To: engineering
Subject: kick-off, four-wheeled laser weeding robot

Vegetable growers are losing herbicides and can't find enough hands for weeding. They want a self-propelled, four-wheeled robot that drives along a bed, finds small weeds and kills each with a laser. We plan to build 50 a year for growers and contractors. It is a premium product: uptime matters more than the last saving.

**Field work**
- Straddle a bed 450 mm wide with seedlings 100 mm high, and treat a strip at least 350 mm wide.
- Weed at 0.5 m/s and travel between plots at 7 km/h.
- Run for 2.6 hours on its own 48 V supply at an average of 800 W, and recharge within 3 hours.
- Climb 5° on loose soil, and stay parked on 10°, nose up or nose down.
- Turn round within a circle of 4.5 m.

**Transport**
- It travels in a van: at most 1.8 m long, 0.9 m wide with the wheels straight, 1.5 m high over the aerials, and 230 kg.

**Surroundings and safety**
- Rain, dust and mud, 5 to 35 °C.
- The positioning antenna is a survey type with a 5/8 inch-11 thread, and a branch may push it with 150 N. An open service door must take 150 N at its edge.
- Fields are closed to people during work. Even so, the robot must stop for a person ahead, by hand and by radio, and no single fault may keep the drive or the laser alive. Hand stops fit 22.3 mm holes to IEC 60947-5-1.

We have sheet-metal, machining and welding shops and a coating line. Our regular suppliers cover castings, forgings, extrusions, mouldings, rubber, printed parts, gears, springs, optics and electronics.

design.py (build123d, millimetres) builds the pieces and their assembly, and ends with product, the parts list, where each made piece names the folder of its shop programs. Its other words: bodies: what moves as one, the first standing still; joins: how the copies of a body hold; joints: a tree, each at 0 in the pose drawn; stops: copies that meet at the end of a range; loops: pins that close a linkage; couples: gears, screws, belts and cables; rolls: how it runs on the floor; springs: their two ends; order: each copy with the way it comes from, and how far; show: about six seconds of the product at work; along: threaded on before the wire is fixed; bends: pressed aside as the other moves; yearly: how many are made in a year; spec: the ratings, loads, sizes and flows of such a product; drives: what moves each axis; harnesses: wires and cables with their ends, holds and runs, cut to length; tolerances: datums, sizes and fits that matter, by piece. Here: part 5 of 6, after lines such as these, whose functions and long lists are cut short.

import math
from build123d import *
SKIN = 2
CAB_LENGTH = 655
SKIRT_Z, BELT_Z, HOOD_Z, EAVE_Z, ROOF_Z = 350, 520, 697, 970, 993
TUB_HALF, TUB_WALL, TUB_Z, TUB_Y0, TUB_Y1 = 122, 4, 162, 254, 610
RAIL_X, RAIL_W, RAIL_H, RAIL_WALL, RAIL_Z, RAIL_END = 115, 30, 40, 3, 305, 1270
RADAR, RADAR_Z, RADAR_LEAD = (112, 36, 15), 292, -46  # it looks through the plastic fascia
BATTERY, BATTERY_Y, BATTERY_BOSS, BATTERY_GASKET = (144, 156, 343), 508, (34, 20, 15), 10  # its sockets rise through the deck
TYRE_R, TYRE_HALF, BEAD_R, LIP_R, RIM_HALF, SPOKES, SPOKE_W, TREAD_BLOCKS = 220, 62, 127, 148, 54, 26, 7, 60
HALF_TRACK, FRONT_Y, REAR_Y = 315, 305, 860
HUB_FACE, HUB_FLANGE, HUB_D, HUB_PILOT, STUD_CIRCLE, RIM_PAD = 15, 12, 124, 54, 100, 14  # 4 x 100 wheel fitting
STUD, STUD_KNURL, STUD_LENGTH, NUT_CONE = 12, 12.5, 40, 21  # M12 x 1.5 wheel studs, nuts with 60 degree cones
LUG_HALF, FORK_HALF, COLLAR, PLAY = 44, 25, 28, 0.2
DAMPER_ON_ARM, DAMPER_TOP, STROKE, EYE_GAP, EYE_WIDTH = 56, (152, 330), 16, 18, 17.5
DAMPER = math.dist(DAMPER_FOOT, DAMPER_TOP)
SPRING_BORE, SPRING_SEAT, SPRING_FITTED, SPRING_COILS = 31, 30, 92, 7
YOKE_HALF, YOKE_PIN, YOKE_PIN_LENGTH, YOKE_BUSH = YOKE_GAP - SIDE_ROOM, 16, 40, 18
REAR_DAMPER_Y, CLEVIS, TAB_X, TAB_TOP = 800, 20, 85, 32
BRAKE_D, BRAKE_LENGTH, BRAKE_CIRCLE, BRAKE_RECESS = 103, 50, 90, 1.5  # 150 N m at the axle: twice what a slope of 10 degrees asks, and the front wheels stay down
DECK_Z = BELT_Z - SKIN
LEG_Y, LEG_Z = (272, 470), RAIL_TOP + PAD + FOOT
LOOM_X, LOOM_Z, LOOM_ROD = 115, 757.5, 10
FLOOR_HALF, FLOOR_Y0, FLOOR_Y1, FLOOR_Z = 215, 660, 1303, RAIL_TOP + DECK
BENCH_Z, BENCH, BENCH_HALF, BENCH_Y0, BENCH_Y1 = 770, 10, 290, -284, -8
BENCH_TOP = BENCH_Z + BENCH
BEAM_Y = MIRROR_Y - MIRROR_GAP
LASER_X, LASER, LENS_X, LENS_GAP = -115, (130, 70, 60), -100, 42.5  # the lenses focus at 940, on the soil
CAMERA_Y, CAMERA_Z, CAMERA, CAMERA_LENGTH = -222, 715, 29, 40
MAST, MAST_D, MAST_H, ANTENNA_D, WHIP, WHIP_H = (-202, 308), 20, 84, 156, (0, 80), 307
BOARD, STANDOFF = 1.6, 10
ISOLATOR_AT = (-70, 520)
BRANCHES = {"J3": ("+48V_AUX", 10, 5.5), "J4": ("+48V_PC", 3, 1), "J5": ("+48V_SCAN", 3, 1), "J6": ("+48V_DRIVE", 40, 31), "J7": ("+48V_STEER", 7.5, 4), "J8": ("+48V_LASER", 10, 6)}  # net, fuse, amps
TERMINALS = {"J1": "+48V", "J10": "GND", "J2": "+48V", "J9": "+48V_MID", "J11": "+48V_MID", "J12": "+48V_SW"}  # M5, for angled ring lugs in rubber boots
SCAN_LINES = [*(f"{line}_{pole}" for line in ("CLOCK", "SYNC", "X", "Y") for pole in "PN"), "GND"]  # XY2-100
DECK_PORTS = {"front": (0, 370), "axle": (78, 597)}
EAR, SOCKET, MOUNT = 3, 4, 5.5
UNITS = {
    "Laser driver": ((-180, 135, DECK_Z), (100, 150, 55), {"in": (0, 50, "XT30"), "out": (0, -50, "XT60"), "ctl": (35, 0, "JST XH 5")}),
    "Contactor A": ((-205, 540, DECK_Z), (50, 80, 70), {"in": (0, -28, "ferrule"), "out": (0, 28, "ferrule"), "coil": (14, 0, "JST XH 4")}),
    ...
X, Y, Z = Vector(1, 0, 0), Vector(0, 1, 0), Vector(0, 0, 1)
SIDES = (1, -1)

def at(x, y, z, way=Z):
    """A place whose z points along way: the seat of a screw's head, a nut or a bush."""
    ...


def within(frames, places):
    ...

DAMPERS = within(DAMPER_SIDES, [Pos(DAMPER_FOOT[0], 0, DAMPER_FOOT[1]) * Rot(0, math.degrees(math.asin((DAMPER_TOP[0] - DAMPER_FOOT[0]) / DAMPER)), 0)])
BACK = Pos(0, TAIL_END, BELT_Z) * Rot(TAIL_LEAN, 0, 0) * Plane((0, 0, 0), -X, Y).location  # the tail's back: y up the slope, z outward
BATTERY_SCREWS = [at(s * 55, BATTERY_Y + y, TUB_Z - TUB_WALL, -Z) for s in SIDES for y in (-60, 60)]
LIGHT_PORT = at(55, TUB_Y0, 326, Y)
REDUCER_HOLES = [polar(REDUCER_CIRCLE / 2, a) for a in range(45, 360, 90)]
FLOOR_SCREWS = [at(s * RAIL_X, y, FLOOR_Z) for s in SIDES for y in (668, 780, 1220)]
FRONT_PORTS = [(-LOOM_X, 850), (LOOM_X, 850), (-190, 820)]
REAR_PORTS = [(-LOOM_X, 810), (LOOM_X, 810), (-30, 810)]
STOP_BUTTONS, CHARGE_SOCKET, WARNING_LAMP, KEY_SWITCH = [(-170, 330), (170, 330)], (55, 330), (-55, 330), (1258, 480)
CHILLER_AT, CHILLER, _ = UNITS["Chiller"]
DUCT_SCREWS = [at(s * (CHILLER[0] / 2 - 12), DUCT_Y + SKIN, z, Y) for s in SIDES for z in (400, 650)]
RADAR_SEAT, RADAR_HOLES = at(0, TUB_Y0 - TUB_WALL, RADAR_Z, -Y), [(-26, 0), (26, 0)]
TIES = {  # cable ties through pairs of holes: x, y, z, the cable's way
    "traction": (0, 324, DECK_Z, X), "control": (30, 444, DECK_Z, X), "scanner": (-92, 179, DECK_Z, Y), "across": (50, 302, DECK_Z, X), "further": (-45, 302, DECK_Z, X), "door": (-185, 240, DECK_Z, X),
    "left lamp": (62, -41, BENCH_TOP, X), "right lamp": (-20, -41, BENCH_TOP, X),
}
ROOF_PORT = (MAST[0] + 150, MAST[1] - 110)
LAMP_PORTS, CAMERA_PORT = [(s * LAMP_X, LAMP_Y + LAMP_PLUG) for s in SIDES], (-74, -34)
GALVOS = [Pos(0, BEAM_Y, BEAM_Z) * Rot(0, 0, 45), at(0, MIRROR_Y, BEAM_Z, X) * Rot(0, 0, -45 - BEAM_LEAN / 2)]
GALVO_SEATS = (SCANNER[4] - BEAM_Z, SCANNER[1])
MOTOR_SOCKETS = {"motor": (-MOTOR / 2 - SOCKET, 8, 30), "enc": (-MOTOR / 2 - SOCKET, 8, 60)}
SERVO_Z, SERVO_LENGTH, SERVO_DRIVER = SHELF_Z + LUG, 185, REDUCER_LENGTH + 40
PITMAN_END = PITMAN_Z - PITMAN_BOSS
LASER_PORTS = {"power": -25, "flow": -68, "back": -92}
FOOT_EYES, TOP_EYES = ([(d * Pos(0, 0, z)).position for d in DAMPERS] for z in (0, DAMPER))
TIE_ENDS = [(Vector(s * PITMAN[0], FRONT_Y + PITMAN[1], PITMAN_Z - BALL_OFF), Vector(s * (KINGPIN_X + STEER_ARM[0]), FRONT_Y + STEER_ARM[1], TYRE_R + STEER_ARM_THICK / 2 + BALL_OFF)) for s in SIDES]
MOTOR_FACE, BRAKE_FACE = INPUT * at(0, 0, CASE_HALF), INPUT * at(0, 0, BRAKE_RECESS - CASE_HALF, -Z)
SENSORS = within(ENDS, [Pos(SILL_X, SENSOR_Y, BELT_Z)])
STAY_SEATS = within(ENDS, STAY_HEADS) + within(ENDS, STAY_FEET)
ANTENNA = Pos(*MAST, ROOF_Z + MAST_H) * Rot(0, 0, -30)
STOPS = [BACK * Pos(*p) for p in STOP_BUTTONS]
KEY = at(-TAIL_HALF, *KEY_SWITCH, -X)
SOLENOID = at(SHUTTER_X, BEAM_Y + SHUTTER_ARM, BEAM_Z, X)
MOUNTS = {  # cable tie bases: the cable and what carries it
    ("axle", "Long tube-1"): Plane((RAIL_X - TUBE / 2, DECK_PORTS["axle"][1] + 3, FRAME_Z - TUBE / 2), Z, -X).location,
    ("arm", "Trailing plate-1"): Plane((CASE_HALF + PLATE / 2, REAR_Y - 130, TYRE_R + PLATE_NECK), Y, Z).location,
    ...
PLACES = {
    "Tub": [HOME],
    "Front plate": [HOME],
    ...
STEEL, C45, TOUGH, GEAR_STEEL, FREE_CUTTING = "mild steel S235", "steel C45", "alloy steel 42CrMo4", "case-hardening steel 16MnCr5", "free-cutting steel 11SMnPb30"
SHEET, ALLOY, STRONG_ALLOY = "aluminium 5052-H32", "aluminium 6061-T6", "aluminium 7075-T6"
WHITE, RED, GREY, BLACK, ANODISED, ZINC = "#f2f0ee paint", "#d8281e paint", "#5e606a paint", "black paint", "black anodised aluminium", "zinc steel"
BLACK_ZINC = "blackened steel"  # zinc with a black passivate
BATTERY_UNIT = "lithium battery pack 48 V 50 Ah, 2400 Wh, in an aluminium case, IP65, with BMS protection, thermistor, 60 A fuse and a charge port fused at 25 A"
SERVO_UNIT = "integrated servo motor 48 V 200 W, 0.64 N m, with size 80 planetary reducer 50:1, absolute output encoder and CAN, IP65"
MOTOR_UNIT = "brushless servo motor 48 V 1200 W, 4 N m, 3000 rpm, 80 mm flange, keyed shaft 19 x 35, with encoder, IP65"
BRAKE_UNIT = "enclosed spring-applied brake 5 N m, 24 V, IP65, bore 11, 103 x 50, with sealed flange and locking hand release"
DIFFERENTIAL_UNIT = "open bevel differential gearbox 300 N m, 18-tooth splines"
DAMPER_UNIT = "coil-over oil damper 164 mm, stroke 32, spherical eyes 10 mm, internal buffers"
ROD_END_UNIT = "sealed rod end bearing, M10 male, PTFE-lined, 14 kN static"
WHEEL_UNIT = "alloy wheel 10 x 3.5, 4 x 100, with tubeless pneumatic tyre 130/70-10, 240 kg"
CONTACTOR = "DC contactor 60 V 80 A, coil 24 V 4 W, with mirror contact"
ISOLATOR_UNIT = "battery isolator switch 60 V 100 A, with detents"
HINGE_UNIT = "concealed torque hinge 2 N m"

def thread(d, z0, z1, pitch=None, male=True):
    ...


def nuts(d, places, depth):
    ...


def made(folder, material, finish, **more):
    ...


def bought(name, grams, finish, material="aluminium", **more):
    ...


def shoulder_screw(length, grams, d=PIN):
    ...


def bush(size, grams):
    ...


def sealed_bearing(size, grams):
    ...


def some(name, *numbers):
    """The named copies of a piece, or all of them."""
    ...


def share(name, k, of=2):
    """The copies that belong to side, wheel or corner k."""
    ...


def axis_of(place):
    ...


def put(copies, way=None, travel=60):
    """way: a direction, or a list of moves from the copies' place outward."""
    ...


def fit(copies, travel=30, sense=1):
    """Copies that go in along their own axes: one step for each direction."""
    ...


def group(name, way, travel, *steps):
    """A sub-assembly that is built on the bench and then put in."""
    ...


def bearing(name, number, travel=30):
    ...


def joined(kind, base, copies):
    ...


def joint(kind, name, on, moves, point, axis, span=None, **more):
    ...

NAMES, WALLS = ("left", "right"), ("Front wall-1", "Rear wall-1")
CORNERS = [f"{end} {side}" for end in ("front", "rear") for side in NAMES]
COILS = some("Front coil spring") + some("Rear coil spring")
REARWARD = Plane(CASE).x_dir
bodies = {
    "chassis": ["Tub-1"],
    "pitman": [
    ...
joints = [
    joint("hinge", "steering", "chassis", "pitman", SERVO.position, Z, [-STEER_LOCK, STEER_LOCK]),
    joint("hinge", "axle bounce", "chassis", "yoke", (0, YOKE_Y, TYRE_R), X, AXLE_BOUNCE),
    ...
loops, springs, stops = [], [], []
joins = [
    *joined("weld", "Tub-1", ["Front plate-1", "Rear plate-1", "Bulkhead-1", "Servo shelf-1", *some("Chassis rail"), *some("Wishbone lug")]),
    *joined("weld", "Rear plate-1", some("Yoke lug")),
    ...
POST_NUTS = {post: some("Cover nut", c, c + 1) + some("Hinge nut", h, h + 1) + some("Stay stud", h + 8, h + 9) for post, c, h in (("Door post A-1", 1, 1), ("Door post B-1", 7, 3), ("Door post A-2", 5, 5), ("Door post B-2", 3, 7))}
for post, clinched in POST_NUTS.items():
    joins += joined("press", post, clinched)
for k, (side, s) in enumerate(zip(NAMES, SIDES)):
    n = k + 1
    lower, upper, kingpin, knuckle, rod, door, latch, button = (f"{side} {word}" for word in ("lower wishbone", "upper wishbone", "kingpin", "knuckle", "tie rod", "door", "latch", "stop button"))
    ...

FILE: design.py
for k, corner in enumerate(CORNERS):
    n, top, rod, lean = k + 1, f"{corner} damper", f"{corner} damper rod", axis_of(DAMPERS[k])
    bodies |= {top: [f"Damper body-{n}", f"Spring collar-{n}"], rod: [f"Damper rod-{n}"]}
    bodies[f"{corner} wheel"] += [f"Rim-{n}", f"Tyre-{n}", f"Hub cap-{n}", *share("Wheel stud", k, 4), *share("Wheel nut", k, 4)]
    joints += [joint("hinge", top, "chassis", top, TOP_EYES[k], Y) if k < 2 else joint("ball", top, "chassis", top, TOP_EYES[k], lean), joint("slide", rod, top, rod, FOOT_EYES[k], lean, [-STROKE, STROKE])]
    loops += [{"between": [rod, f"{NAMES[k]} lower wishbone"], "at": FOOT_EYES[k], "axis": Y} if k < 2 else {"between": [rod, "axle"], "type": "ball", "at": FOOT_EYES[k], "axis": Y}]
    springs += [{"copy": COILS[k], "from": [rod, FOOT_EYES[k] + lean * SPRING_SEAT], "to": [top, FOOT_EYES[k] + lean * (SPRING_SEAT + SPRING_FITTED)]}]
    joins += joined("press", bodies[f"{corner} wheel"][0], share("Wheel stud", k, 4))
    joins += [[f"Hub cap-{n}", f"Rim-{n}", "press"]]  # its sprung claws snap into a groove of the rim


def damper_steps(k):
    n, lean, out = k + 1, axis_of(DAMPERS[k]), X * SIDES[k % 2]
    return group(f"{CORNERS[k]} coil-over", out + Z * 0.6, 120, put([f"Damper body-{n}", f"Damper rod-{n}", *share("Damper ball", k, 4)]), put(COILS[k], lean, 160), put(f"Spring collar-{n}", lean, 70))


def front_corner_steps(k):
    n, side, out = k + 1, NAMES[k], X * SIDES[k]
    along_rod = (TIE_ENDS[k][1] - TIE_ENDS[k][0]).normalized()
    return [
        *damper_steps(k),
        *fit([f"Damper screw-{n}"], 50), *fit([f"Pivot nut-{n + 10}"], 16),
        *group(f"{side} lower arm", out, 150, put(f"Lower wishbone-{n}"), fit(bodies[f"{side} lower wishbone"][1:5], 12)),
        *group(f"{side} upper arm", out, 150, put(f"Upper wishbone-{n}"), fit(bodies[f"{side} upper wishbone"][1:], 12)),
        *put(share("Pivot shim", k, 4) + share("Pivot shim", k + 2, 4), [Z * 20, out * 150]),
        *fit([*some("Inner pivot screw", n, n + 2), f"Outer pivot screw-{n + 4}"], 125), *fit(some("Pivot nut", n, n + 2, n + 8), 16),
        *group(f"{side} track rod", along_rod, 260, put(f"Tie rod-{n}"), *(
            group(f"rod end {e}", along_rod * s, 30, put([f"Rod end-{e}", f"Rod end ball-{e}"]), put(f"Jam nut-{e}", -along_rod * s, 30)) for e, s in ((2 * k + 1, -1), (2 * n, 1)))),
        *put(f"Rod end spacer-{2 * k + 1}", [-Y * 30, -Z * 100]), *fit([f"Rod end spacer-{2 * k + 5}"], 90), *fit([f"Rod end screw, thread lock-{2 * k + 1}"], 90),
        *group(f"{side} upright", out, 100, put(f"Knuckle-{n}"), fit([f"Stub axle-{n}"]), fit([f"Spring pin-{n}"], 50), fit(some("Flanged bush", 2 * k + 1, 2 * n)), put(f"Kingpin-{n}", Z, 100), fit(share("Kingpin collar", k), 45, -1)),
        *fit(some("Outer pivot screw", n, n + 2), 70), *fit(some("Pivot nut", n + 4, n + 6), 16), *put(f"Rod end spacer-{2 * n}", out), *fit([f"Rod end spacer-{2 * n + 4}"]), *fit([f"Rod end screw, thread lock-{2 * n}"], 35),
        *group(f"{side} front hub", out, 90, put(f"Front hub-{n}"), fit(share("Wheel stud", k, 4), 40), bearing("Wheel bearing", 2 * k + 1), fit([f"Hub seal-{n}"]), put(f"Hub spacer-{n}", out), bearing("Wheel bearing", 2 * n)),
        *fit([f"Axle washer-{n}"]), *fit([f"Axle nut-{n}"]),
    ]


def axle_side_steps(k):
    n, out = k + 1, X * SIDES[k]
    return [
        *(step for screw in share("Plate screw, thread lock", k) for step in fit([screw])),
        *put(f"Half shaft-{n}", out, 320), *bearing("Wheel bearing", n + 4, 90), *put(f"Bore circlip-{n}", out, 80), *put(f"Hub key-{n}", [Y * 5, out * 70]),
        *put(f"Axle seal-{n}", out, 80), *group(f"{NAMES[k]} rear hub", out, 80, put(f"Rear hub-{n}"), fit(share("Wheel stud", k + 2, 4), 40)), *fit([f"Axle washer-{n + 2}"]), *fit([f"Axle nut-{n + 2}"]),
    ]


def axle_tube_steps(k):
    """Welded in a fixture that pins the plate's holes and the clevis's eye."""
    out = X * SIDES[k]
    return group(f"{NAMES[k]} axle tube", out, 60, put(f"Axle tube-{k + 1}"), put(f"Trailing plate-{k + 1}", -out, 30), put(f"Damper clevis-{k + 1}", out, 150), put(f"Tie tab-{k + 1}", Z))


def stay_steps(h, out):
    way_in = [axis_of(STAY_SEATS[h - 1]) * 30, -out * 100, -Z * 350]
    return [*put([f"Stay {part}-{h}" for part in ("head", "tube", "rod", "foot")], way_in), *put(share("Stay nut", h - 1, 8) + share("Stay nut", h + 3, 8), way_in)]

def door_steps(k):
    n, out = k + 1, X * SIDES[k]
    return [
        *group(f"{NAMES[k]} door leaf", -out, 120, put(f"Door-{n}"), put(f"Door tag-{n}", -out), fit(share("Stay stud", k, 4), 15, -1), *(put([f"Hinge barrel-{h}", f"Hinge leaf-{h}"], -out) for h in (2 * k + 1, 2 * n)), fit(share("Door screw", k)),
               put([f"Latch-{n}", f"Latch handle-{n}"], out), fit(share("Latch screw", k)), put(f"Latch cam-{n}", -out), fit([f"Cam washer-{n}"]), fit([f"Cam screw-{n}"])),
        *fit(share("Hinge screw", k)),
        *stay_steps(2 * k + 1, out), *stay_steps(2 * n, out),
    ]


def post_steps(post, clinched):
    return group(post.lower(), -Z, 460, put(post), fit(clinched[:4], 10), fit(clinched[4:], 15, -1))


def lamp_steps(k):
    return group(f"{NAMES[k]} lamp", -Z, 80, put(f"Lamp carrier-{k + 1}"), fit(share("Lamp standoff", k), 20, -1), put(share("Lamp diffuser", k), Z, 80), put(f"Lamp board-{k + 1}", Z, 80), fit(share("Lamp board screw", k)))


# Every screw without a lock nut goes in with removable thread lock; those named for it take the high-strength grade.
order = [
    # The chassis weldment
    *put("Tub-1"), *fit(some("Belly nut")), *put("Bulkhead-1", Z, 180), *put("Servo shelf-1", Z), *put(some("Steering stop"), Z), *put(some("Wishbone lug")[:2], X), *put(some("Wishbone lug")[2:], -X), *put(some("Chassis rail"), Z), *put("Front plate-1", -Y), *put("Rear plate-1", -Z, 200),
    *put("Cross member-1", Z), *put("Tow eye-1", Y), *put(some("Yoke lug"), Y), *put(some("Damper lug", 1, 2, 5, 6), X), *put(some("Damper lug", 3, 4, 7, 8), -X), *put(some("Mounting pad"), Z),
    *fit(some("Rivet nut")[:len(FLOOR_SCREWS)]),
    # Steering and front suspension
    *fit(["Light grommet-1"], 20, -1), *fit(["Safety radar-1"]), *fit(some("Radar screw")),
    *group("fascia", -Y, 80, put("Fascia-1"), put("Light lens-1", -Y), put("Daytime light-1", Y)), *fit(some("Fascia screw"), 70),
    *group("steering servo", Z, 140, put(["Steering servo-1", "Steering servo output-1"]), put("Pitman key-1", Y)), *fit(some("Servo screw"), 130),
    *put("Pitman arm-1", -Z, 110), *fit(["Pitman washer-1"], 90), *fit(["Pitman screw, thread lock-1"], 90), *fit(["Pinch screw, thread lock-1"], 150),
    *front_corner_steps(0), *front_corner_steps(1),
    # Rear axle
    *fit(some("Yoke bush")),
    *group(
        "rear axle", -Z, 250,
        put("Motor case-1"), put(["Case dowel-1", "Case diamond pin-1"], -X),
        group(  # each bearing is pressed on by its inner ring; the three shafts are meshed on the bench and slide in together
            "gear set", -X, 140,
            group("lay gears", None, 0, put("Layshaft-1"), put("Lay key-1", REARWARD), put("Lay wheel-1", -X), put("Lay spacer-1", -X), bearing("Lay bearing", 1), bearing("Lay bearing", 2)),
            group("input pinion", REARWARD, 60, put("Input shaft-1"), bearing("Quill bearing", 1), bearing("Input bearing", 1, 60)),
            group("final drive", -REARWARD, 100, put(["Differential case-1", *some("Side gear")]), put("Final wheel-1", X), fit(some("Final wheel screw, thread lock")), bearing("Differential bearing", 1), bearing("Differential bearing", 2)),
        ),
        put("Brake case-1", -X, 100), fit(some("Case screw"), 70), fit(["Input seal-1"], 50),  # the gears are packed with grease, and the parting is closed with flange sealant
        group("traction motor", X, 60, put(["Traction motor-1", "Traction motor rotor-1"]), put("Motor key-1", REARWARD)), fit(some("Motor screw")),
        put("Brake key-1", REARWARD, 20), put(["Parking brake-1", "Brake disc-1", "Brake release lever-1"], -X), fit(some("Brake screw"), 60),
        axle_tube_steps(0), axle_tube_steps(1),
        group("swing pivot", -Y, 120, put("Swing yoke-1"), put("Roll pin-1", -Y, 150), group("roll block", Y, 110, put("Roll block-1"), fit(some("Roll bush"))), fit(["Roll washer-1"]), fit(["Axle nut-5"])),
        axle_side_steps(0), axle_side_steps(1),
    ),
    *put(some("Yoke shim"), -Z), *fit(some("Yoke screw, thread lock"), 70), *damper_steps(2), *damper_steps(3), *fit(some("Damper screw", 3, 4, 5, 6), 50), *fit(some("Pivot nut", 13, 14)),
    *put(some("Tie mount")[-1:], [Y * 6, Z * 60]),
    # Upper frame, deck and electrics
    *group(
        "upper frame", Z, 150,
        put("Cross tube-1"), put(some("Long tube", 1, 2) + some("Deck tube"), Z), put("Cross tube-2", Y), put(some("Frame pillar"), -Z), put(some("Frame foot"), -Z), put(some("Post"), Z),
        put(some("Tie tube", 1, 2), -Y), put(some("Tie tube", 3, 4), Y), put(some("Loom bar"), Z), put(some("Long tube", 3, 4), Z), put(some("Cantilever"), -Y),
        fit(some("Rivet nut")[len(FLOOR_SCREWS):]), put("Tie mount-1", [-X * 6, Z * 60]),
    ),
    *fit(some("Frame screw")), *put("Deck-1", X, 620), *fit(some("Deck screw")), *fit(some("Deck grommet")), *(step for n, s in enumerate(SIDES, 1) for step in put(f"Deck seal-{n}", [Z * 30, Y * s * 60, X * 620])),
    *group("battery tray", -Z, 380, put("Belly plate-1"), put("Battery-1", Z), fit(some("Battery screw")), put("Battery gasket-1", Z)), *fit(some("Belly screw")),  # the pack is charged in place; the bay drains at this joint
    *group("apron", Y, 60, put("Apron-1"), fit(some("Grille nut")), put("Grille-1", -Y), fit(some("Grille screw"))),
    *group("skirt", -Y, 700, put("Front skirt-1"), put("Left skirt-1", X), put("Right skirt-1", -X)),
    *put(some("Door keeper") + some("Door sensor") + some("Sill seal"), Z), *fit(some("Sill screw")),
    *group("front wall", -Y, 320, put(WALLS[0]), put("Wall gasket-1", Y), put("Hood seal-1", -Y)), *group("rear wall", Y, 60, put(WALLS[1]), put("Wall gasket-2", -Y)),
    *fit(some("Wall screw")), *fit(some("Wall grommet")),  # the rear wall's screws stay 4 mm out until the cover is down
    *put("Tail floor-1", [Y * 40, Z * 60]), *fit(some("Floor screw")), *put([f"{name}-1" for name, (spot, _, _) in UNITS.items() if spot[2] != BENCH_TOP], Z), *put(["Isolator-1", "Isolator knob-1"], Z), *fit(some("Unit screw")[:-4], 120), *fit(some("Unit screw")[-4:]),
    *put("Air duct-1", Y), *fit(some("Duct screw")),
    *fit(some("Board standoff"), 120), *put(["Power board-1", "Control board-1"], Z, 120), *fit(some("Board screw"), 120), *(step for mount in some("Tie mount")[1:-1] for step in fit([mount], 40)),
    # Optical head
    *group(
        "optical head", Z, 260,
        put("Optical baseplate-1"), fit(["Scanner dowel-1", "Scanner diamond pin-1"]),  # all locating pins go in with retaining compound
        group("dichroic", -Z, 60, put("Dichroic holder-1"), fit(["Optic gasket-1"]), fit(["Dichroic plate-1"]), fit(["Optic gasket-2"]), fit(["Optic retainer-1"]), fit(some("Retainer screw"))), fit(some("Holder screw")),
        group("scanner", Z, 60, put("Scanner block-1"), put(["X galvo motor-1", "X mirror rotor-1"], Z, 90), put(["Y galvo motor-1", "Y mirror rotor-1"], X, 110), fit(some("Galvo set screw"))), fit(some("Scanner screw")),
        group("shutter", [-X * 3, Z * 120], None, put("Shutter housing-1"), put(["Shutter solenoid-1", "Shutter solenoid rotor-1"], -X), put("Shutter vane-1", X), fit(["Shutter screw-1"])), fit(some("Housing screw"), 50),
        group("laser", [-X * 14, Z * 120], None, put("Diode laser-1"), group("lens barrel", X, 30, put("Lens barrel-1"), *(put(f"{name}-1", X) for name in ("Concave lens", "Focus lock nut", "Focus cell", "Convex lens", "Cell O-ring")))),
        group("camera", -Z, 100, put("Camera-1"), put("Camera lens-1", Y), put("Camera bracket-1", Z), fit(some("Camera screw"))),
        lamp_steps(0), lamp_steps(1), put("Scanner driver-1", Z), fit(some("Head screw")),
    ),
    *fit(some("Baseplate screw")),
    # Tail
    *group(
        "tail", Y, 700,
        put("Back skirt-1"), fit(some("Tail nut", 5, 6), 10),
        *(group(f"{side} tail side", X * SIDES[k], 60, put(f"{side.capitalize()} tail skirt-1"), fit(some("Tail nut", 2 * k + 1, 2 * k + 2), 10)) for k, side in enumerate(NAMES)),
        put(["Key switch-1", "Key switch key-1"], -X), fit(["Key switch nut-1"], 40),
        group("back panel", Z, 60, put("Back panel-1"), fit(some("Tail nut", 7, 8, 9, 10) + some("Filter nut"), 10), *(fit([f"Emergency stop body-{n}", f"Emergency stop button-{n}"], 60) for n in (1, 2)), fit(["Charge socket-1", "Warning lamp-1"], 50),
              fit(some("Panel nut"), 55), fit(["Air filter-1"]), fit(some("Filter screw"))),
        fit(some("Tail screw", 7, 8)),
    ),
    *fit(some("Tail screw", *range(1, 7))),
    # Covers and wheels
    *group(
        "cabinet cover", Z, 520,
        put("Cabinet cover-1"), *(post_steps(*post) for post in POST_NUTS.items()), fit(["Mast doubler-1"]), door_steps(0), door_steps(1), put(some("Door seal"), -Z, 420),
        put(["Antenna mast-1", "Whip aerial-1", "Roof feed-through-1"], Z), fit(["Mast sealing washer-1"]), fit(["Mast screw-1", *some("Aerial nut")]), put("GNSS antenna-1", Z),
    ),
    *fit(some("Cover screw"), 12),
    *group("hood", Z, 320, put("Hood-1"), *(group(f"{side} hood rail", -Z, 130, put(f"Hood rail-{k + 1}"), fit(share("Hood nut", k), 10)) for k, side in enumerate(NAMES)), put("Nose-1", -Y)), *fit(some("Hood screw")),
    *group("tail cover", [Y * 3, Z * 420], None, put("Tail cover-1"), fit(some("Tail nut", 11, 12, 13, 14), 10), *(put(f"{name}-{n}", -X * s) for n, s in enumerate(SIDES, 1) for name in ("Window tape", "Tail window"))), *fit(some("Tail screw", *range(9, 15))),
    *(step for n in range(1, 5) for step in fit([f"Rim-{n}", f"Tyre-{n}"], 140)), *fit(some("Wheel nut")), *fit(some("Hub cap"), 45),
]

#
# Rail           Source                                         Volts  Amps  Feeds
# +48V           battery (60 A fuse), isolator, power board J1  48     48.5  the three converters, J3 to J5, and contactor A, J2
# +48V_MID       contactor A                                    48     41    contactor B, J11, and the precharge resistor across it
# +48V_SW        contactor B                                    48     41    traction J6, steering J7, laser J8
# +24V           24 V converter                                 24     10    chiller, control board, lamps, shutter, contactor coils, safety sensors
# +12V           12 V converter                                 12     3.4   vision computer, which gives camera and receiver 5 V by USB
# +15V, -15V     scanner converter                              15     3     scanner driver
#
# Load or sensor                      Driver or input                          Harness
# traction motor, encoder and brake   traction driver, on CAN                  Axle
# braking resistor                    the traction driver's chopper, at 57 V   Braking resistor
# steering motor and encoder          the servo's own driver, on CAN           Steering power, Steering CAN
# two galvanometers and encoders      scanner driver, on XY2-100               X galvo, Y galvo
# laser                               laser driver; control board J6           Laser, Right side
# shutter, its contacts, lamps        control board J7                         Head
# daytime light, emission warnings    control board J8, J9                     Daytime light, Stop loop
# chiller's pump and fans             its own thermostat                       24 V
# key, stop buttons, coolant contact  control board J9                         Stop loop
# contactor coils, mirror contacts    control board J12                        Stop loop
# doors, radio stop, radar, tilt      control board J10, J11, J14 to J16       Left door, Right side, Radio stop, Radar, Tilt
# camera, antenna, aerial             vision computer, the two receivers       Camera, GNSS, Radio
#
# The safety circuit is wired in contacts, and the controller can only switch more off.
# Stop, channels A and B: key, both buttons, both doors, radio stop and radar give SAFE, which feeds one contactor's coil and one input for safe torque off.
# Start: with both mirror contacts closed, contactor A closes and precharges the bus; B follows when the traction driver reports 43 V.
# Laser, channel A: SAFE_A, the key at "weed", coolant and tilt give ARMED. That flashes the daytime light amber and sounds the lamp on the back.
# Through the contact of the fully open shutter it frees the laser driver, so the vane meets the beam for milliseconds at most.
# Laser, channel B: SAFE_B and the key at "weed" feed the shutter, which its spring shuts.

MAIN_AMPS, SWITCHED_AMPS = (sum(amps for _, _, amps in list(BRANCHES.values())[first:]) for first in (0, 3))
LAID = "@tail"  # all but the aerials is wired before the covers go on


def end(copy, by, point, out=Z, **more):
    return {"on": copy, "by": by, "at": point, "out": out, "row": Y if abs(out.X) > 0.8 else X, **more}


def end_at(copy, by, place, **more):
    return end(copy, by, place.position, axis_of(place), **more)


def socket(unit, name):
    (x, y, z), size, sockets = UNITS[unit]
    u, v, plug = sockets[name]
    return end(f"{unit}-1", plug, (x + u, y + v, z + size[2] + SOCKET), keyed="a label on plug and socket")


def power(ref):
    return {"board": "Power board-1", "ref": ref, "keyed": "a label on plug and socket"}


def control(ref):
    return power(ref) | {"board": "Control board-1"}


def tie(copy, point, way=Y):
    return {"tie": copy, "at": point, "along": way}


def plate_tie(name, bundle):
    """A tie through a pair of holes in the deck or the optical baseplate."""
    x, y, z, way = TIES[name]
    return tie("Deck-1" if z == DECK_Z else "Optical baseplate-1", (x, y, z + bundle / 2 + PLAY), way)


def mounted(name, bundle):
    n, place = next((n, place) for n, (key, place) in enumerate(MOUNTS.items(), 1) if key[0] == name)
    return tie(f"Tie mount-{n}", (place * Pos(0, 0, MOUNT + bundle / 2)).position, Plane(place).x_dir)


def pair(net, size, amps, a=("a.2", "a.1"), b=("b.2", "b.1"), back="GND"):
    return [[net, a[0], b[0], f"{size} red", amps], [back, a[1], b[1], f"{size} black", amps]]


def cores(nets, amps=0.1):
    colours = ("white", "brown", "green", "yellow", "grey", "pink", "blue", "red", "black")  # DIN 47100
    return [[net, str(1 + k), str(1 + k), colours[k], amps] for k, net in enumerate(nets)]


def cable(kind, d, nets=None, a="a", b="b", **more):
    return {"kind": kind, "d": d, "from": a, "to": b, **({"cores": nets} if nets else {}), **more}


def link(name, a, b, way, wires=(), cables=(), cover=None, after=LAID):
    """A harness from end a to end b; way lists free lengths, points and holds in turn."""
    holds = {f"hold {k}": step for k, step in enumerate(way) if isinstance(step, dict)}
    via = ["a", *(f"hold {k}" if isinstance(step, dict) else step for k, step in enumerate(way)), "b"]
    return {"name": name, "after": after, "ends": {"a": a, "b": b}, "holds": holds, "runs": [{"via": via, "cover": cover} if cover else via], "wires": list(wires), "cables": list(cables)}


def branch(name, ref, b, size, way):
    net, _, amps = BRANCHES[ref]
    return link(name, power(ref), b, way, pair(net, size, amps), cover="twisted")


def terminal(ref):
    return {"board": "Power board-1", "ref": ref, "by": "screw", "out": Z}


def contactor_lead(letter, side, ref, length):
    return link(f"Contactor {letter} {side}", terminal(ref), socket(f"Contactor {letter}", side), [length], [[TERMINALS[ref], "a.1", "b.1", "AWG8 silicone red", SWITCHED_AMPS]])


def two_channels(before, after):
    """A safety sensor's supply and its two contacts."""
    return ["+24V", "GND", *(f"{net}_{channel}" for channel in "AB" for net in (before, after))]


def laser_port(name, by):
    return end("Diode laser-1", by, (LASER_X + LASER_PORTS[name], BEAM_Y + LASER[1] / 2 + SOCKET, BENCH_TOP + 36), Y)


def hose(name, port, x, first, middle, last):
    clips = [tie("Loom bar-2", (x - LOOM_X, y, LOOM_Z + 9)) for y in (420, 240)]
    way = [first, (REAR_PORTS[2][0] + x, CAB_LENGTH, REAR_PORTS[2][1]), clips[0], middle, clips[1], last, (FRONT_PORTS[2][0] + x, 0, FRONT_PORTS[2][1])]
    return link(name, socket("Chiller", port), laser_port(port, "fitting"), way, cables=[cable("PU hose 8x5", 8)])


BATTERY_TOP, SERVO_TOP = TUB_Z + BATTERY[2] + BATTERY_BOSS[2], SERVO_Z + SERVO_DRIVER
FRONT_WAY, AXLE_WAY = (Vector(*port, DECK_Z) for port in DECK_PORTS.values())
ISOLATOR_ENDS = [end("Isolator-1", "ferrule", (ISOLATOR_AT[0], ISOLATOR_AT[1] + s * 31, DECK_Z + 50)) for s in SIDES]
HEAD_WAYS, TAIL_WAYS = ([Vector(x, y, z) for x, z in ports] for y, ports in ((0, FRONT_PORTS), (CAB_LENGTH, REAR_PORTS)))
CAN_CABLE, COAX = cable("3x0.25 screened cable, twisted pair", 4.5, cores(["CAN_H", "CAN_L", "GND"])), cable("coax RG316", 2.5)
GALVO_CABLE = cable("8x0.25 screened cable", 6, cores(["COIL_P", "COIL_N", "POS_A", "POS_B", "POS_COMMON", "AGC", "AGC_RETURN", "GND"], 1.5))
STOP_PINS = {"11": (-5, 5), "12": (5, 5), "21": (-5, -5), "22": (5, -5)}
KEY_PINS = {str(k + 1): (5 * (k // 2 - 1), 3 * SIDES[k % 2]) for k in range(6)}
DOOR_LEADS = [end_at(f"Door sensor-{n}", "lead", place * Pos(2, 0, 14)) for n, place in enumerate(SENSORS, 1)]
GALVO_LEADS = [end_at(f"{axis} galvo motor-1", "lead", place * Pos(0, 0, seat + 20)) for axis, place, seat in zip("XY", GALVOS, GALVO_SEATS)]

battery_harness = {
    "name": "Battery", "after": LAID,
    "ends": {"pack": end("Battery-1", "SB50", (13, BATTERY_Y, BATTERY_TOP)), "board": terminal("J10"), "isolator": ISOLATOR_ENDS[0]},
    "runs": [["pack", 140, "isolator"], ["pack", 310, (-60, 470, 640), "board"]],
    "wires": [["BATTERY", "pack.2", "isolator.1", "AWG8 silicone red", MAIN_AMPS], ["GND", "pack.1", "board.1", "AWG8 silicone black", MAIN_AMPS]],
}
low_voltage_harness = {
    "name": "24 V", "after": LAID,
    "ends": {"a": socket("24 V converter", "out"), "chiller": socket("Chiller", "in"), "board": control("J1")},
    "holds": {"bar": tie("Loom bar-2", (-LOOM_X - 8, 540, LOOM_Z), (0, 1, 1)), "deck": plate_tie("control", 4)},
    "runs": [{"via": ["a", 235, "bar", 480, TAIL_WAYS[0] - X * 8, "chiller"], "cover": "twisted"}, {"via": ["a", 140, "deck", 155, "board"], "cover": "twisted"}],
    "wires": pair("+24V_IN", "AWG16 silicone", 8, ("a.1", "a.3"), ("chiller.1", "chiller.2")) + pair("+24V_IN", "AWG16 silicone", 2, ("a.2", "a.4"), ("board.1", "board.2")),
}
axle_harness = {
    "name": "Axle", "after": LAID,
    "ends": {
        **{f"{name} plug": socket("Traction driver", name) for name in ("motor", "enc", "brake")},
        **{name: end_at("Traction motor-1", "lead", MOTOR_FACE * at(*p, -X)) for name, p in MOTOR_SOCKETS.items()},
        "brake": end_at("Parking brake-1", "lead", BRAKE_FACE * at(-BRAKE_D / 2, 0, 28, -X)),
    },
    "holds": {
        "fork": {"at": AXLE_WAY + Vector(6, 0, 50), "along": Z}, "frame": mounted("axle", 13.2),
        "plate": mounted("plate", 13.2), "arm": mounted("arm", 13.2),
        "tube": tie("Tie tab-1", (TAB_X, REAR_Y - 38, TYRE_R + TAB_TOP + 6)), "right tube": tie("Tie tab-2", (-TAB_X, REAR_Y - 38, TYRE_R + TAB_TOP + 2.3)),
    },
    "runs": [
        ["motor plug", 130, "fork"], ["enc plug", 150, "fork"], ["brake plug", 165, "fork"], {"via": ["fork", 71, "frame", 190, "plate", 140, "arm"], "cover": "braid"},
        {"via": ["arm", 105, "tube"], "cover": "braid"}, {"via": ["tube", 195, "motor"], "cover": "braid"}, ["tube", 185, "enc"], ["arm", 220, (30, 775, 280), (-30, 765, 280), "right tube", 185, "brake"],
    ],
    "wires": [[f"MOTOR_{phase}", f"motor plug.{pin}", f"motor.{pin}", f"AWG12 silicone {colour}", 25] for pin, (phase, colour) in enumerate(zip("UVW", ("yellow", "green", "blue")), 1)],
    "cables": [
        cable("6x0.14 screened robot cable", 5, cores(["ENC_5V", "ENC_GND", "CLK_P", "CLK_N", "DATA_P", "DATA_N"]), "enc plug", "enc"),
        cable("2x0.5 robot cable", 4.6, cores(["BRAKE_24V", "BRAKE_RETURN"], 1.1), "brake plug", "brake"),
    ],
}
stop_harness = {
    "name": "Stop loop", "after": LAID,
    "ends": {
        "J9": control("J9"), "J12": control("J12"), "coil A": socket("Contactor A", "coil"), "coil B": socket("Contactor B", "coil"), "coolant": socket("Chiller", "ok"),
        **{f"stop {n}": end_at(f"Emergency stop body-{n}", "ferrule", place * at(0, 0, -47, -Z), pins={pin: (place * Pos(*p, -47)).position for pin, p in STOP_PINS.items()}) for n, place in enumerate(STOPS, 1)},
        "key": end_at("Key switch-1", "solder", KEY * at(0, 0, -30, -Z), pins={pin: (KEY * Pos(*p, -30)).position for pin, p in KEY_PINS.items()}),
        "lamp": end_at("Warning lamp-1", "ferrule", BACK * at(*WARNING_LAMP, -38, -Z), pitch=10),
    },
    "holds": {"bar": tie("Loom bar-1", (LOOM_X - 10.5, 490, LOOM_Z)), "tube": mounted("coils", 6), "chiller": mounted("stop loop", 7.7), "left": mounted("left button", 7.2), "right": mounted("right button", 6.6)},
    "runs": [
        *({"via": via, "cover": "braid"} for via in (["J12", 305, "bar", 210, "tube"], ["tube", 285, "coil A"], ["tube", 245, "coil B"])),
        *({"via": via, "cover": "braid"} for via in (["J9", 285, "bar", 485, TAIL_WAYS[1], "chiller", 135, "left", 275, "right"], ["left", 210, "stop 1"], ["right", 190, "stop 2"], ["right", 335, "key"])),
        ["chiller", 100, "coolant"], ["left", 220, "lamp"],
    ],
    "wires": [
        *pair("+24V", "AWG22", 0.8, ("J9.1", "J9.2"), ("key.1", "key.2"), "KEYED"),
        *pair("ARM_A", "AWG22", 0.2, ("J9.11", "J9.12"), ("coolant.1", "coolant.2"), "COOLED"),
        *pair("ARMED", "AWG22", 0.1, ("J9.13", "J9.14"), ("lamp.1", "lamp.2")),
        *pair("+24V", "AWG22", 0.1, ("J12.3", "J12.4"), ("coil A.3", "coil A.4"), "A_OFF"),
        *pair("A_OFF", "AWG22", 0.1, ("J12.7", "J12.8"), ("coil B.3", "coil B.4"), "BOTH_OFF"),
        *(wire for channel, k, colour in (("A", 1, "yellow"), ("B", 2, "orange")) for wire in (
            ["KEYED", f"J9.{2 * k + 1}", f"stop 1.{k}1", f"AWG22 {colour}", 0.4],
            [f"BUTTONS_{channel}", f"stop 1.{k}2", f"stop 2.{k}1", f"AWG22 {colour}", 0.4],
            [f"STOP_{channel}", f"stop 2.{k}2", f"J9.{2 * k + 2}", f"AWG22 {colour}", 0.4],
            *pair(f"SAFE_{channel}", "AWG22", 0.2, (f"J9.{2 * k + 5}", f"J9.{2 * k + 6}"), (f"key.{2 * k + 1}", f"key.{2 * k + 2}"), f"ARM_{channel}"),
            *pair(f"SAFE_{channel}", "AWG22", 0.2, (f"J12.{4 * k - 3}", f"J12.{4 * k - 2}"), (f"coil {channel}.1", f"coil {channel}.2"), f"COIL_{channel}"))),
    ],
}
head_harness = {
    "name": "Head", "after": LAID,
    "ends": {"J7": control("J7"), "shutter": end_at("Shutter solenoid-1", "lead", SOLENOID * at(0, 17, -16, Y)), **{side: {"board": f"Lamp board-{n}", "ref": "J1"} for n, side in enumerate(NAMES, 1)}},
    "holds": {"bar": tie("Loom bar-1", (LOOM_X - 8.5, 170, LOOM_Z)), **{name: plate_tie(name, 6.6) for name in ("left lamp", "right lamp")}},
    "runs": [{"via": ["J7", 280, "bar", 310, HEAD_WAYS[1] - X * 10, "left lamp", 85, "right lamp"], "cover": "braid"}, ["left lamp", 200, "left"], ["right lamp", 185, "right"], ["right lamp", 110, "shutter"]],
    "wires": [
        wire for k, (load, pin, net, back, amps) in enumerate((
            ("left", 1, "+24V", "LAMPS", 0.5), ("right", 1, "+24V", "LAMPS", 0.5), ("shutter", 1, "ARM_B", "SHUTTER", 0.2), ("shutter", 3, "ARMED", "LASER_FREE", 0.1), ("shutter", 5, "+24V", "SHUT", 0.1)))
        for wire in pair(net, "AWG22", amps, (f"J7.{2 * k + 1}", f"J7.{2 * k + 2}"), (f"{load}.{pin}", f"{load}.{pin + 1}"), back)
    ],
}
right_harness = {
    "name": "Right side", "after": LAID,
    "ends": {"J6": control("J6"), "J11": control("J11"), "laser": socket("Laser driver", "ctl"), "door": DOOR_LEADS[1]},
    "holds": {"first": plate_tie("across", 8), "second": plate_tie("further", 8), "third": plate_tie("door", 5)},
    "runs": [["J6", 160, "first"], ["J11", 215, "first", 100, "second", 165, "third", 170, "door"], ["second", 260, "laser"]],
    "cables": [
        cable("5x0.14 screened cable", 4.6, cores(["LASER_PWM", "LASER_ON", "LASER_OK", "GND", "LASER_FREE"]), "J6", "laser"),
        cable("6x0.25 cable", 5, cores(two_channels("DOOR", "DOORS"), 0.4), "J11", "door"),
    ],
}
harnesses = [
    battery_harness, low_voltage_harness, axle_harness, stop_harness, head_harness, right_harness,
    link("Isolator", ISOLATOR_ENDS[1], terminal("J1"), [205], [["+48V", "a.1", "b.1", "AWG8 silicone red", MAIN_AMPS]]),
    contactor_lead("A", "in", "J2", 195), contactor_lead("A", "out", "J9", 290), contactor_lead("B", "in", "J11", 295), contactor_lead("B", "out", "J12", 265),
    link("Charging", end("Battery-1", "XT60", (-20, BATTERY_Y, BATTERY_TOP)), end_at("Charge socket-1", "solder", BACK * at(*CHARGE_SOCKET, -24, -Z), pitch=8),
         [270, tie("Loom bar-2", (10 - LOOM_X, 570, LOOM_Z), (0, 1, 1)), 450, TAIL_WAYS[0] + X * 8, mounted("charging", 9), 295], pair("CHARGE", "AWG12 silicone", 20), cover="twisted"),
    branch("24 V converter feed", "J3", socket("24 V converter", "in"), "AWG16 silicone", [125]),
    branch("12 V converter feed", "J4", socket("12 V converter", "in"), "AWG20 silicone", [230]),
    branch("Scanner converter feed", "J5", socket("Scanner converter", "in"), "AWG20 silicone", [250, plate_tie("scanner", 4), 100]),
    branch("Traction power", "J6", socket("Traction driver", "in"), "AWG10 silicone", [120, plate_tie("traction", 10.8), 260]),
    branch("Steering power", "J7", end("Steering servo-1", "lead", (-10, FRONT_Y + 50, SERVO_TOP)), "AWG18 silicone", [375, FRONT_WAY - X * 8]),
    branch("Laser driver feed", "J8", socket("Laser driver", "in"), "AWG16 silicone", [145]),
    link("12 V", socket("12 V converter", "out"), socket("Vision computer", "in"), [235], pair("+12V", "AWG18", 3.4), cover="twisted"),
    link("Laser", socket("Laser driver", "out"), laser_port("power", "lead"), [185, mounted("laser", 5.8), 220, HEAD_WAYS[0] - X * 8], pair("DIODE_P", "AWG16 silicone", 7, back="DIODE_N"), cover="twisted"),
    link("Scanner supply", socket("Scanner converter", "out"), socket("Scanner driver", "in"), [285, tie("Loom bar-1", (LOOM_X - 8, 70, LOOM_Z), (0, -1, 1)), 315, HEAD_WAYS[1] + Z * 8], cables=[cable("3x0.5 cable", 5.2, cores(["+15V", "GND", "-15V"], 3))]),
    link("Scanner command", control("J5"), socket("Scanner driver", "cmd"), [285, tie("Loom bar-1", (LOOM_X + 8.5, 150, LOOM_Z)), 360, HEAD_WAYS[1] + X * 6], cables=[cable("10x0.14 screened cable, twisted pairs", 6, cores(SCAN_LINES))]),
    link("X galvo", socket("Scanner driver", "x"), GALVO_LEADS[0], [300], cables=[GALVO_CABLE]),
    link("Y galvo", socket("Scanner driver", "y"), GALVO_LEADS[1], [215], cables=[GALVO_CABLE]),
    link("Computer CAN", control("J2"), socket("Vision computer", "can"), [170], cables=[CAN_CABLE]),
    link("Traction CAN", control("J3"), socket("Traction driver", "can"), [220], cables=[CAN_CABLE]),
    link("Steering CAN", control("J4"), end("Steering servo-1", "lead", (10, FRONT_Y + 50, SERVO_TOP)), [445, FRONT_WAY + Y * 6], cables=[CAN_CABLE]),
    link("Left door", control("J10"), DOOR_LEADS[0], [200], cables=[cable("6x0.25 cable", 5, cores(two_channels("STOP", "DOOR"), 0.4))]),
    link("Radio stop", control("J14"), socket("Radio receiver", "io"), [265], cables=[cable("8x0.14 screened cable, twisted pairs", 5.4, cores([*two_channels("DOORS", "RADIO"), "CAN_H", "CAN_L"], 0.4))]),
    link("Radar", control("J15"), end_at("Safety radar-1", "lead", RADAR_SEAT * at(RADAR_LEAD, 0, -8, -Z)),
         [455, FRONT_WAY - Y * 7, tie("Frame pillar-3", (15.5 - RAIL_X, LEG_Y[0] + 6, 410), Z), 165], cables=[cable("6x0.25 cable", 5, cores(two_channels("RADIO", "SAFE"), 0.4))]),
    link("Tilt", control("J16"), socket("Tilt switch", "io"), [220], cables=[cable("4x0.25 cable", 4.3, cores(["+24V", "GND", "COOLED", "ARMED"], 0.2))]),
    link("Safe torque off", control("J17"), socket("Traction driver", "sto"), [135], cables=[cable("4x0.25 cable", 4.3, cores(["SAFE_A", "GND", "SAFE_B", "GND"]))]),
    link("Braking resistor", socket("Traction driver", "dump"), socket("Braking resistor", "in"), [90], pair("DUMP_P", "AWG16 silicone", 3, back="DUMP_N"), cover="twisted"),
    link("Daytime light", control("J8"), end_at("Daytime light-1", "lead", PLACES["Daytime light"][0] * at(LIGHT_PORT.position.X, 10, 0, Y)),
         [365, FRONT_WAY + X * 8, tie("Frame pillar-1", (RAIL_X - 15, LEG_Y[0] + 6, 410), Z), 190, (55, 295, 345), LIGHT_PORT.position], cables=[cable("4x0.25 cable", 4.3, cores(["+24V", "DAYLIGHT", "ARMED", "GND"], 0.2))]),
    link("Receiver", socket("RTK receiver", "usb"), socket("Vision computer", "nav"), [235], cables=[cable("USB cable", 3.5, amps=0.5)]),
    link("Camera", socket("Vision computer", "cam"), end("Camera-1", "micro USB", (0, CAMERA_Y - CAMERA_LENGTH, CAMERA_Z), -Y),
         [315, mounted("camera", 4.1), 600, HEAD_WAYS[0] + X * 10, (*CAMERA_PORT, BENCH_Z), (-60, -150, 660), (-20, -295, 680)],
         cables=[cable("USB cable", 3.5, amps=0.6)], cover="white sleeve"),  # a USB 3 lead with a screw-locked Micro-B plug
    link("GNSS", socket("RTK receiver", "gnss"), end("Roof feed-through-1", "SMA", (*ROOF_PORT, ROOF_Z - 14), -Z), [260, tie("Loom bar-2", (7 - LOOM_X, 190, LOOM_Z), (0, 1, 1)), 275], cables=[COAX], after="@cabinet cover"),
    link("Radio", socket("Radio receiver", "radio"), end("Whip aerial-1", "SMA", (*WHIP, ROOF_Z - 14), -Z), [220, tie("Loom bar-1", (LOOM_X - 7, 120, LOOM_Z), (0, -1, 1)), 295], cables=[COAX], after="@cabinet cover"),
    link("Antenna jumper", end_at("GNSS antenna-1", "lead", ANTENNA * at(62, 0, 3, X)), end("Roof feed-through-1", "SMA", (ROOF_PORT[0], ROOF_PORT[1] + 14, ROOF_Z + 14), Y), [150], cables=[COAX], after="@cabinet cover"),  # its TNC elbow is drawn with the antenna
    hose("Coolant flow", "flow", 5, 560, 190, 370),
    hose("Coolant return", "back", -5, 560, 190, 370),
]

product = {
    "name": "Four-wheeled laser weeding robot",
    "yearly": 50,
    "pieces": {
        "Tub": made("tub", STEEL, BLACK),
        "Front plate": made("front_plate", STEEL, BLACK),
        "Rear plate": made("rear_plate", STEEL, BLACK),
        "Bulkhead": made("bulkhead", STEEL, BLACK),
        "Servo shelf": made("servo_shelf", STEEL, BLACK),
        "Steering stop": made("steering_stop", STEEL, BLACK),
        "Chassis rail": made("chassis_rail", STEEL, BLACK),
        "Cross member": made("cross_member", STEEL, BLACK),
        "Tow eye": made("tow_eye", STEEL, BLACK),
        "Wishbone lug": made("wishbone_lug", STEEL, BLACK),
        "Damper lug": made("damper_lug", STEEL, BLACK),
        "Yoke lug": made("yoke_lug", STEEL, BLACK),
        "Mounting pad": made("mounting_pad", STEEL, BLACK),
        "Belly plate": made("belly_plate", STEEL, BLACK),
        "Belly nut": {"bought": "CLINCH M6"},
        "Belly screw": {"bought": "ISO7380 M6x14"},
        "Battery": bought(BATTERY_UNIT, 16000, BLACK, threads=nuts(6, within([Pos(0, -BATTERY_Y, TUB_WALL - TUB_Z)], BATTERY_SCREWS), 12)),
        "Battery screw": {"bought": "ISO7380 M6x12"},
        "Battery gasket": made("battery_gasket", "foam", "black rubber"),
        "Fascia": made("fascia", "PA12", "#26282c paint"),
        "Light lens": made("light_lens", "acrylic", "white plastic"),
        "Daytime light": bought("LED light bar 24 V 4 W, white, with a flashing amber channel, potted, self-adhesive", 45, "white plastic", "PC"),
        "Fascia screw": {"bought": "TAPPING 4.2x16"},
        "Light grommet": bought("rubber diaphragm grommet for a 20 mm hole, 4 mm panel", 3, "black rubber", "rubber", flexible=True),
        "Safety radar": bought("safety radar sensor for persons, 60 GHz, 24 V 3 W, 120 degrees by 5 m, two safety contacts, IP67", 110, "yellow plastic", "PA6"),
        "Radar screw": {"bought": "ISO7380 M4x20"},
        "Steering servo": bought(SERVO_UNIT, 3900, BLACK, threads=nuts(6, [at(*p, 0, -Z) for p in REDUCER_HOLES], 12)),
        "Steering servo output": bought(SERVO_UNIT, 245, "steel", "steel", threads=nuts(6, [at(0, 0, PITMAN_END + 0.5 - SERVO_Z, -Z)], 16)),
        "Servo screw": {"bought": "ISO4762 M6x16"},
        "Pitman key": bought("parallel key DIN 6885 A 6 x 6 x 25", 7, "steel", "steel"),
        "Pitman arm": made("pitman_arm", C45, ZINC),
        "Pitman washer": bought("mudguard washer 6.4 x 30 x 1.5", 8, ZINC, "steel"),
        "Pitman screw, thread lock": {"bought": "ISO4762 M6x16"},
        "Pinch screw, thread lock": {"bought": "ISO4762 M8x40"},
        "Lower wishbone": made("lower_wishbone", STRONG_ALLOY, ANODISED),
        "Upper wishbone": made("upper_wishbone", STRONG_ALLOY, ANODISED),
        "Pivot bush": bush("10 x 12 x 9, flange 18", 3.4),
        "Pivot shim": bought("shim ring DIN 988 10 x 16 x 0.5", 0.5, "stainless steel", "stainless steel"),
        "Inner pivot screw": shoulder_screw(100, 76),
        "Outer pivot screw": shoulder_screw(50, 45),
        "Damper screw": shoulder_screw(30, 33),
        "Yoke screw, thread lock": shoulder_screw(YOKE_PIN_LENGTH, 113, YOKE_PIN),
        "Yoke bush": bush("16 x 18 x 12, flange 24", 6.5),
        "Yoke shim": bought("shim ring DIN 988 16 x 22 x 0.5", 0.7, "stainless steel", "stainless steel"),
        "Pivot nut": {"bought": "ISO7040 M8"},
        "Kingpin": made("kingpin", "stainless steel 420", "stainless steel"),
        "Kingpin collar": made("kingpin_collar", STRONG_ALLOY, ANODISED),
        "Knuckle": made("knuckle", C45, ZINC),
        "Flanged bush": bush("20 x 23 x 16.5, flange 30", 16),
        "Stub axle": made("stub_axle", TOUGH, "steel"),
        "Spring pin": bought("spring pin ISO 8752 5 x 40", 3.7, "blackened steel", "spring steel"),
        "Front hub": made("front_hub", C45, BLACK_ZINC),
        "Hub spacer": made("hub_spacer", C45, "steel"),
        "Hub seal": bought("radial shaft lip seal 26 x 42 x 7, NBR, with dust lip", 10, "black rubber", "rubber NBR"),
        "Wheel bearing inner ring": sealed_bearing("6004", 24),
        "Wheel bearing outer ring": sealed_bearing("6004", 45),
        "Axle washer": {"bought": "ISO7089 M16"},
        "Axle nut": {"bought": "ISO7040 M16"},
        "Tie rod": made("tie_rod", FREE_CUTTING, ZINC),
        "Rod end": bought(ROD_END_UNIT, 37, ZINC, "steel", threads=[thread(10, -48, -19)]),
        "Rod end ball": bought(ROD_END_UNIT, 17, "chrome", "bearing steel"),
        "Jam nut": {"bought": "ISO4035 M10"},
        "Rod end spacer": made("rod_end_spacer", FREE_CUTTING, ZINC),
        "Rod end screw, thread lock": {"bought": "ISO4762 M10x35"},
        "Damper body": bought(DAMPER_UNIT, 210, ANODISED, threads=[thread(28, 105, DAMPER - 28, 1)]),
        "Damper rod": bought(DAMPER_UNIT, 120, "chrome", "steel"),
        "Damper ball": bought(DAMPER_UNIT, 10, "chrome", "bearing steel"),
        "Front coil spring": made("front_coil_spring", "spring steel", "#a01822 paint"),
        "Rear coil spring": made("rear_coil_spring", "spring steel", "#a01822 paint"),
        "Spring collar": bought("coil-over preload ring nut M28 x 1", 16, ANODISED, threads=[thread(28, 0, 7, 1, False)]),
        "Motor case": made("motor_case", ALLOY, ANODISED),
        "Brake case": made("brake_case", ALLOY, ANODISED),
        "Case dowel": {"bought": "ISO2338 5x16"},
        "Case diamond pin": bought("diamond locating pin 5 x 20, shank m6, head g7, hardened", 3, "steel", "steel"),
        "Case screw": {"bought": "ISO4762 M6x60"},
        "Input shaft": made("input_shaft", GEAR_STEEL, "steel"),
        "Input bearing inner ring": sealed_bearing("6002", 11),
        "Input bearing outer ring": sealed_bearing("6002", 19),
        "Quill bearing inner ring": sealed_bearing("6907", 30),
        "Quill bearing outer ring": sealed_bearing("6907", 46),
        "Input seal": bought("radial shaft lip seal 15 x 26 x 7, NBR", 4, "black rubber", "rubber NBR"),
        "Layshaft": made("layshaft", GEAR_STEEL, "steel"),
        "Lay wheel": made("lay_wheel", GEAR_STEEL, "steel"),
        "Lay key": bought("parallel key DIN 6885 A 6 x 6 x 25", 7, "steel", "steel"),
        "Lay spacer": made("lay_spacer", C45, "steel"),
        "Lay bearing inner ring": sealed_bearing("6004", 24),
        "Lay bearing outer ring": sealed_bearing("6004", 45),
        "Differential case": bought(DIFFERENTIAL_UNIT, 1500, "cast iron", "ductile iron"),
        "Side gear": bought(DIFFERENTIAL_UNIT, 100, "steel", "steel"),
        "Final wheel": made("final_wheel", GEAR_STEEL, "steel"),
        "Final wheel screw, thread lock": {"bought": "ISO4762 M6x20"},
        "Differential bearing inner ring": sealed_bearing("6006", 42),
        "Differential bearing outer ring": sealed_bearing("6006", 76),
        "Traction motor": bought(MOTOR_UNIT, 3100, BLACK),
        "Traction motor rotor": bought(MOTOR_UNIT, 1000, "steel", "steel"),
        "Motor key": bought("parallel key DIN 6885 A 6 x 6 x 25", 7, "steel", "steel"),
        "Motor screw": {"bought": "ISO4762 M6x20"},
        "Parking brake": bought(BRAKE_UNIT, 1790, ZINC, "steel"),
        "Brake disc": bought(BRAKE_UNIT, 144, "black plastic", "steel"),
        "Brake release lever": bought(BRAKE_UNIT, 110, ZINC, "steel"),
        "Brake key": bought("parallel key DIN 6885 A 4 x 4 x 16", 2, "steel", "steel"),
        "Brake screw": {"bought": "ISO4762 M5x60"},
        "Axle tube": made("axle_tube", "structural steel S355", BLACK),
        "Trailing plate": made("trailing_plate", "structural steel S355", BLACK),
        "Damper clevis": made("damper_clevis", "structural steel S355", BLACK),
        "Tie tab": made("tie_tab", STEEL, BLACK),
        "Plate screw, thread lock": {"bought": "ISO4762 M8x20"},
        "Swing yoke": made("swing_yoke", C45, BLACK_ZINC),
        "Roll pin": made("roll_pin", TOUGH, "steel"),
        "Roll block": made("roll_block", STRONG_ALLOY, ANODISED),
        "Roll bush": bush("30 x 34 x 26, flange 42", 48),
        "Roll washer": bought("large washer ISO 7093 M16, 17 x 50 x 3", 41, ZINC, "steel"),
        "Half shaft": made("half_shaft", TOUGH, "steel"),
        "Bore circlip": bought("bore circlip DIN 472 42 x 1.75, groove 44.5 x 1.85", 5.4, "blackened steel", "spring steel", flexible=True),
        "Axle seal": bought("radial shaft lip seal 30 x 42 x 7, NBR", 9, "black rubber", "rubber NBR"),
        "Hub key": bought("parallel key DIN 6885 A 6 x 6 x 28", 7.5, "steel", "steel"),
        "Rear hub": made("rear_hub", C45, BLACK_ZINC),
        "Wheel stud": bought("press-in wheel stud M12 x 1.5 x 40, knurled, 10.9", 42, ZINC, "alloy steel 10.9", threads=[thread(STUD, -HUB_FLANGE - 2, -STUD_LENGTH, 1.5)]),
        "Rim": bought(WHEEL_UNIT, 3400, "aluminium"),
        "Tyre": bought(WHEEL_UNIT, 4200, "black rubber", "rubber"),
        "Wheel nut": bought("closed wheel nut M12 x 1.5, 60 degree cone, 19 across flats", 36, "chrome", "steel", threads=[thread(STUD, -6, 17, 1.5, False)]),
        "Hub cap": bought("push-in wheel centre cap 54 mm, chromed", 20, "chrome", "ABS"),
        "Frame foot": made("frame_foot", STEEL, BLACK),
        "Frame screw": {"bought": "ISO4762 M8x16"},
        "Frame pillar": made("frame_pillar", STEEL, BLACK),
        "Long tube": made("long_tube", STEEL, BLACK),
        "Cross tube": made("cross_tube", STEEL, BLACK),
        "Deck tube": made("deck_tube", STEEL, BLACK),
        "Post": made("post", STEEL, BLACK),
        "Tie tube": made("tie_tube", STEEL, BLACK),
        "Cantilever": made("cantilever", STEEL, BLACK),
        "Loom bar": made("loom_bar", STEEL, BLACK),
        "Rivet nut": bought("blind rivet nut M5, countersunk head, knurled, sheet 1.5-4, steel", 1.8, ZINC, "steel", threads=[thread(5, -5, -11.5, male=False)]),
        "Deck": made("deck", ALLOY, "aluminium"),
        "Deck screw": {"bought": "ISO7380 M5x20"},
        "Deck grommet": bought("rubber diaphragm grommet for a 40 mm hole, 6 mm panel", 9, "black rubber", "rubber", flexible=True),
        "Deck seal": made("deck_seal", "foam", "black rubber"),
        "Tail floor": made("tail_floor", ALLOY, ANODISED),
        "Floor screw": {"bought": "ISO7380 M5x20"},

        "Chiller": bought("recirculating laser chiller 24 V 190 W with pump, tank, fans, and a contact that closes with flow and temperature in range", 13000, "dark grey paint", "steel", threads=nuts(4, within([Pos(0, -CHILLER_AT[1] - SKIN, -FLOOR_Z)], DUCT_SCREWS), 10)),
        "Air duct": made("air_duct", SHEET, "aluminium"),
        "Duct screw": {"bought": "ISO7380 M4x10"},
        "Laser driver": bought("laser diode driver 48 V in, 300 W, PWM input, 24 V safety interlock input", 900, ANODISED),
        "Contactor A": bought(CONTACTOR, 300, "black plastic", "PA6"),
        "Contactor B": bought(CONTACTOR, 300, "black plastic", "PA6"),
        "24 V converter": bought("DC-DC converter 48 V to 24 V 15 A, 360 W", 550, "aluminium"),
        "12 V converter": bought("DC-DC converter 48 V to 12 V 8 A, 96 W", 300, "aluminium"),
        "Scanner converter": bought("DC-DC converter 48 V to +/-15 V 3 A, 90 W", 350, "aluminium"),
        "Vision computer": bought("fanless GPU vision computer 12 V 40 W with CAN and USB 3", 1300, ANODISED),
        "RTK receiver": bought("RTK GNSS receiver with inertial sensor, USB 5 V 2.5 W", 320, "blue paint"),
        "Radio receiver": bought("radio stop and data receiver 24 V 3 W, CAN, with two safety contacts that open on a stop or a lost link", 220, "yellow plastic", "PC"),
        "Tilt switch": bought("electronic tilt switch 24 V, opens beyond 15 degrees", 35, "black plastic", "PA6"),
        "Braking resistor": bought("braking resistor 4.7 ohm in an aluminium case, 5 kJ a stop", 170, "aluminium"),
        "Traction driver": bought("servo drive 48 V 35 A, 70 A peak, CAN, with two-channel safe torque off, brake chopper and 24 V brake output", 900, ANODISED),
        "Scanner driver": bought("two-axis galvanometer servo driver +/-15 V 3 A, XY2-100", 520, ANODISED),
        "Isolator": bought(ISOLATOR_UNIT, 190, "black plastic", "PA6"),
        "Isolator knob": bought(ISOLATOR_UNIT, 14, "red plastic", "PA6"),
        "Unit screw": {"bought": "ISO7380 M4x10"},
        "Tie mount": bought("bonded cable tie base 19 x 19", 0.8, "black plastic", "PA6"),
        "Board standoff": bought("hexagon standoff M3 x 10, male 6 mm, brass", 2, "brass", "brass", threads=[thread(3, 0, -6), thread(3, STANDOFF, 3, male=False)]),
        "Power board": made("power_board", "FR4", "green plastic"),
        "Control board": made("control_board", "FR4", "green plastic"),
        "Board screw": {"bought": "ISO4762 M3x6"},
        "Left skirt": made("left_skirt", SHEET, RED),
        "Right skirt": made("right_skirt", SHEET, RED),
        "Front skirt": made("front_skirt", SHEET, RED),
        "Door keeper": made("door_keeper", "stainless steel 304", "stainless steel"),
        "Door sensor": bought("RFID-coded door safety switch 24 V, two channels, sure to switch within 10 mm", 25, "yellow plastic", "PA6"),
        "Door tag": bought("coded RFID tag for a door safety switch", 5, "yellow plastic", "PA6"),
        "Sill screw": {"bought": "ISO7380 M4x10"},
        "Apron": made("apron", SHEET, RED),
        "Grille": made("grille", SHEET, GREY),
        "Grille nut": {"bought": "CLINCH M4"},
        "Grille screw": {"bought": "ISO7380 M4x10"},
        "Front wall": made("front_wall", SHEET, WHITE),
        "Rear wall": made("rear_wall", SHEET, WHITE),
        "Wall screw": {"bought": "ISO7380 M5x16"},
        "Wall grommet": bought("rubber diaphragm grommet for a 50 mm hole, 2 mm panel", 9, "black rubber", "rubber", flexible=True),
        "Wall gasket": made("wall_gasket", "foam", "black rubber"),
        "Cabinet cover": made("cabinet_cover", SHEET, WHITE),
        "Door post A": made("door_post_a", SHEET, WHITE),
        "Door post B": made("door_post_b", SHEET, WHITE),
        "Cover nut": {"bought": "CLINCH M4"},
        "Cover screw": {"bought": "ISO7380 M4x10"},
        "Door": made("door", SHEET, GREY),
        "Door seal": bought("self-adhesive hollow EPDM sealing profile 6 x 9.5, 1.35 m", 45, "black rubber", "rubber EPDM"),
        "Sill seal": bought("self-adhesive closed-cell EPDM foam tape 12 x 4.5, 0.54 m", 4, "black rubber", "foam"),
        "Hinge leaf": bought(HINGE_UNIT, 48, "stainless steel", "stainless steel"),
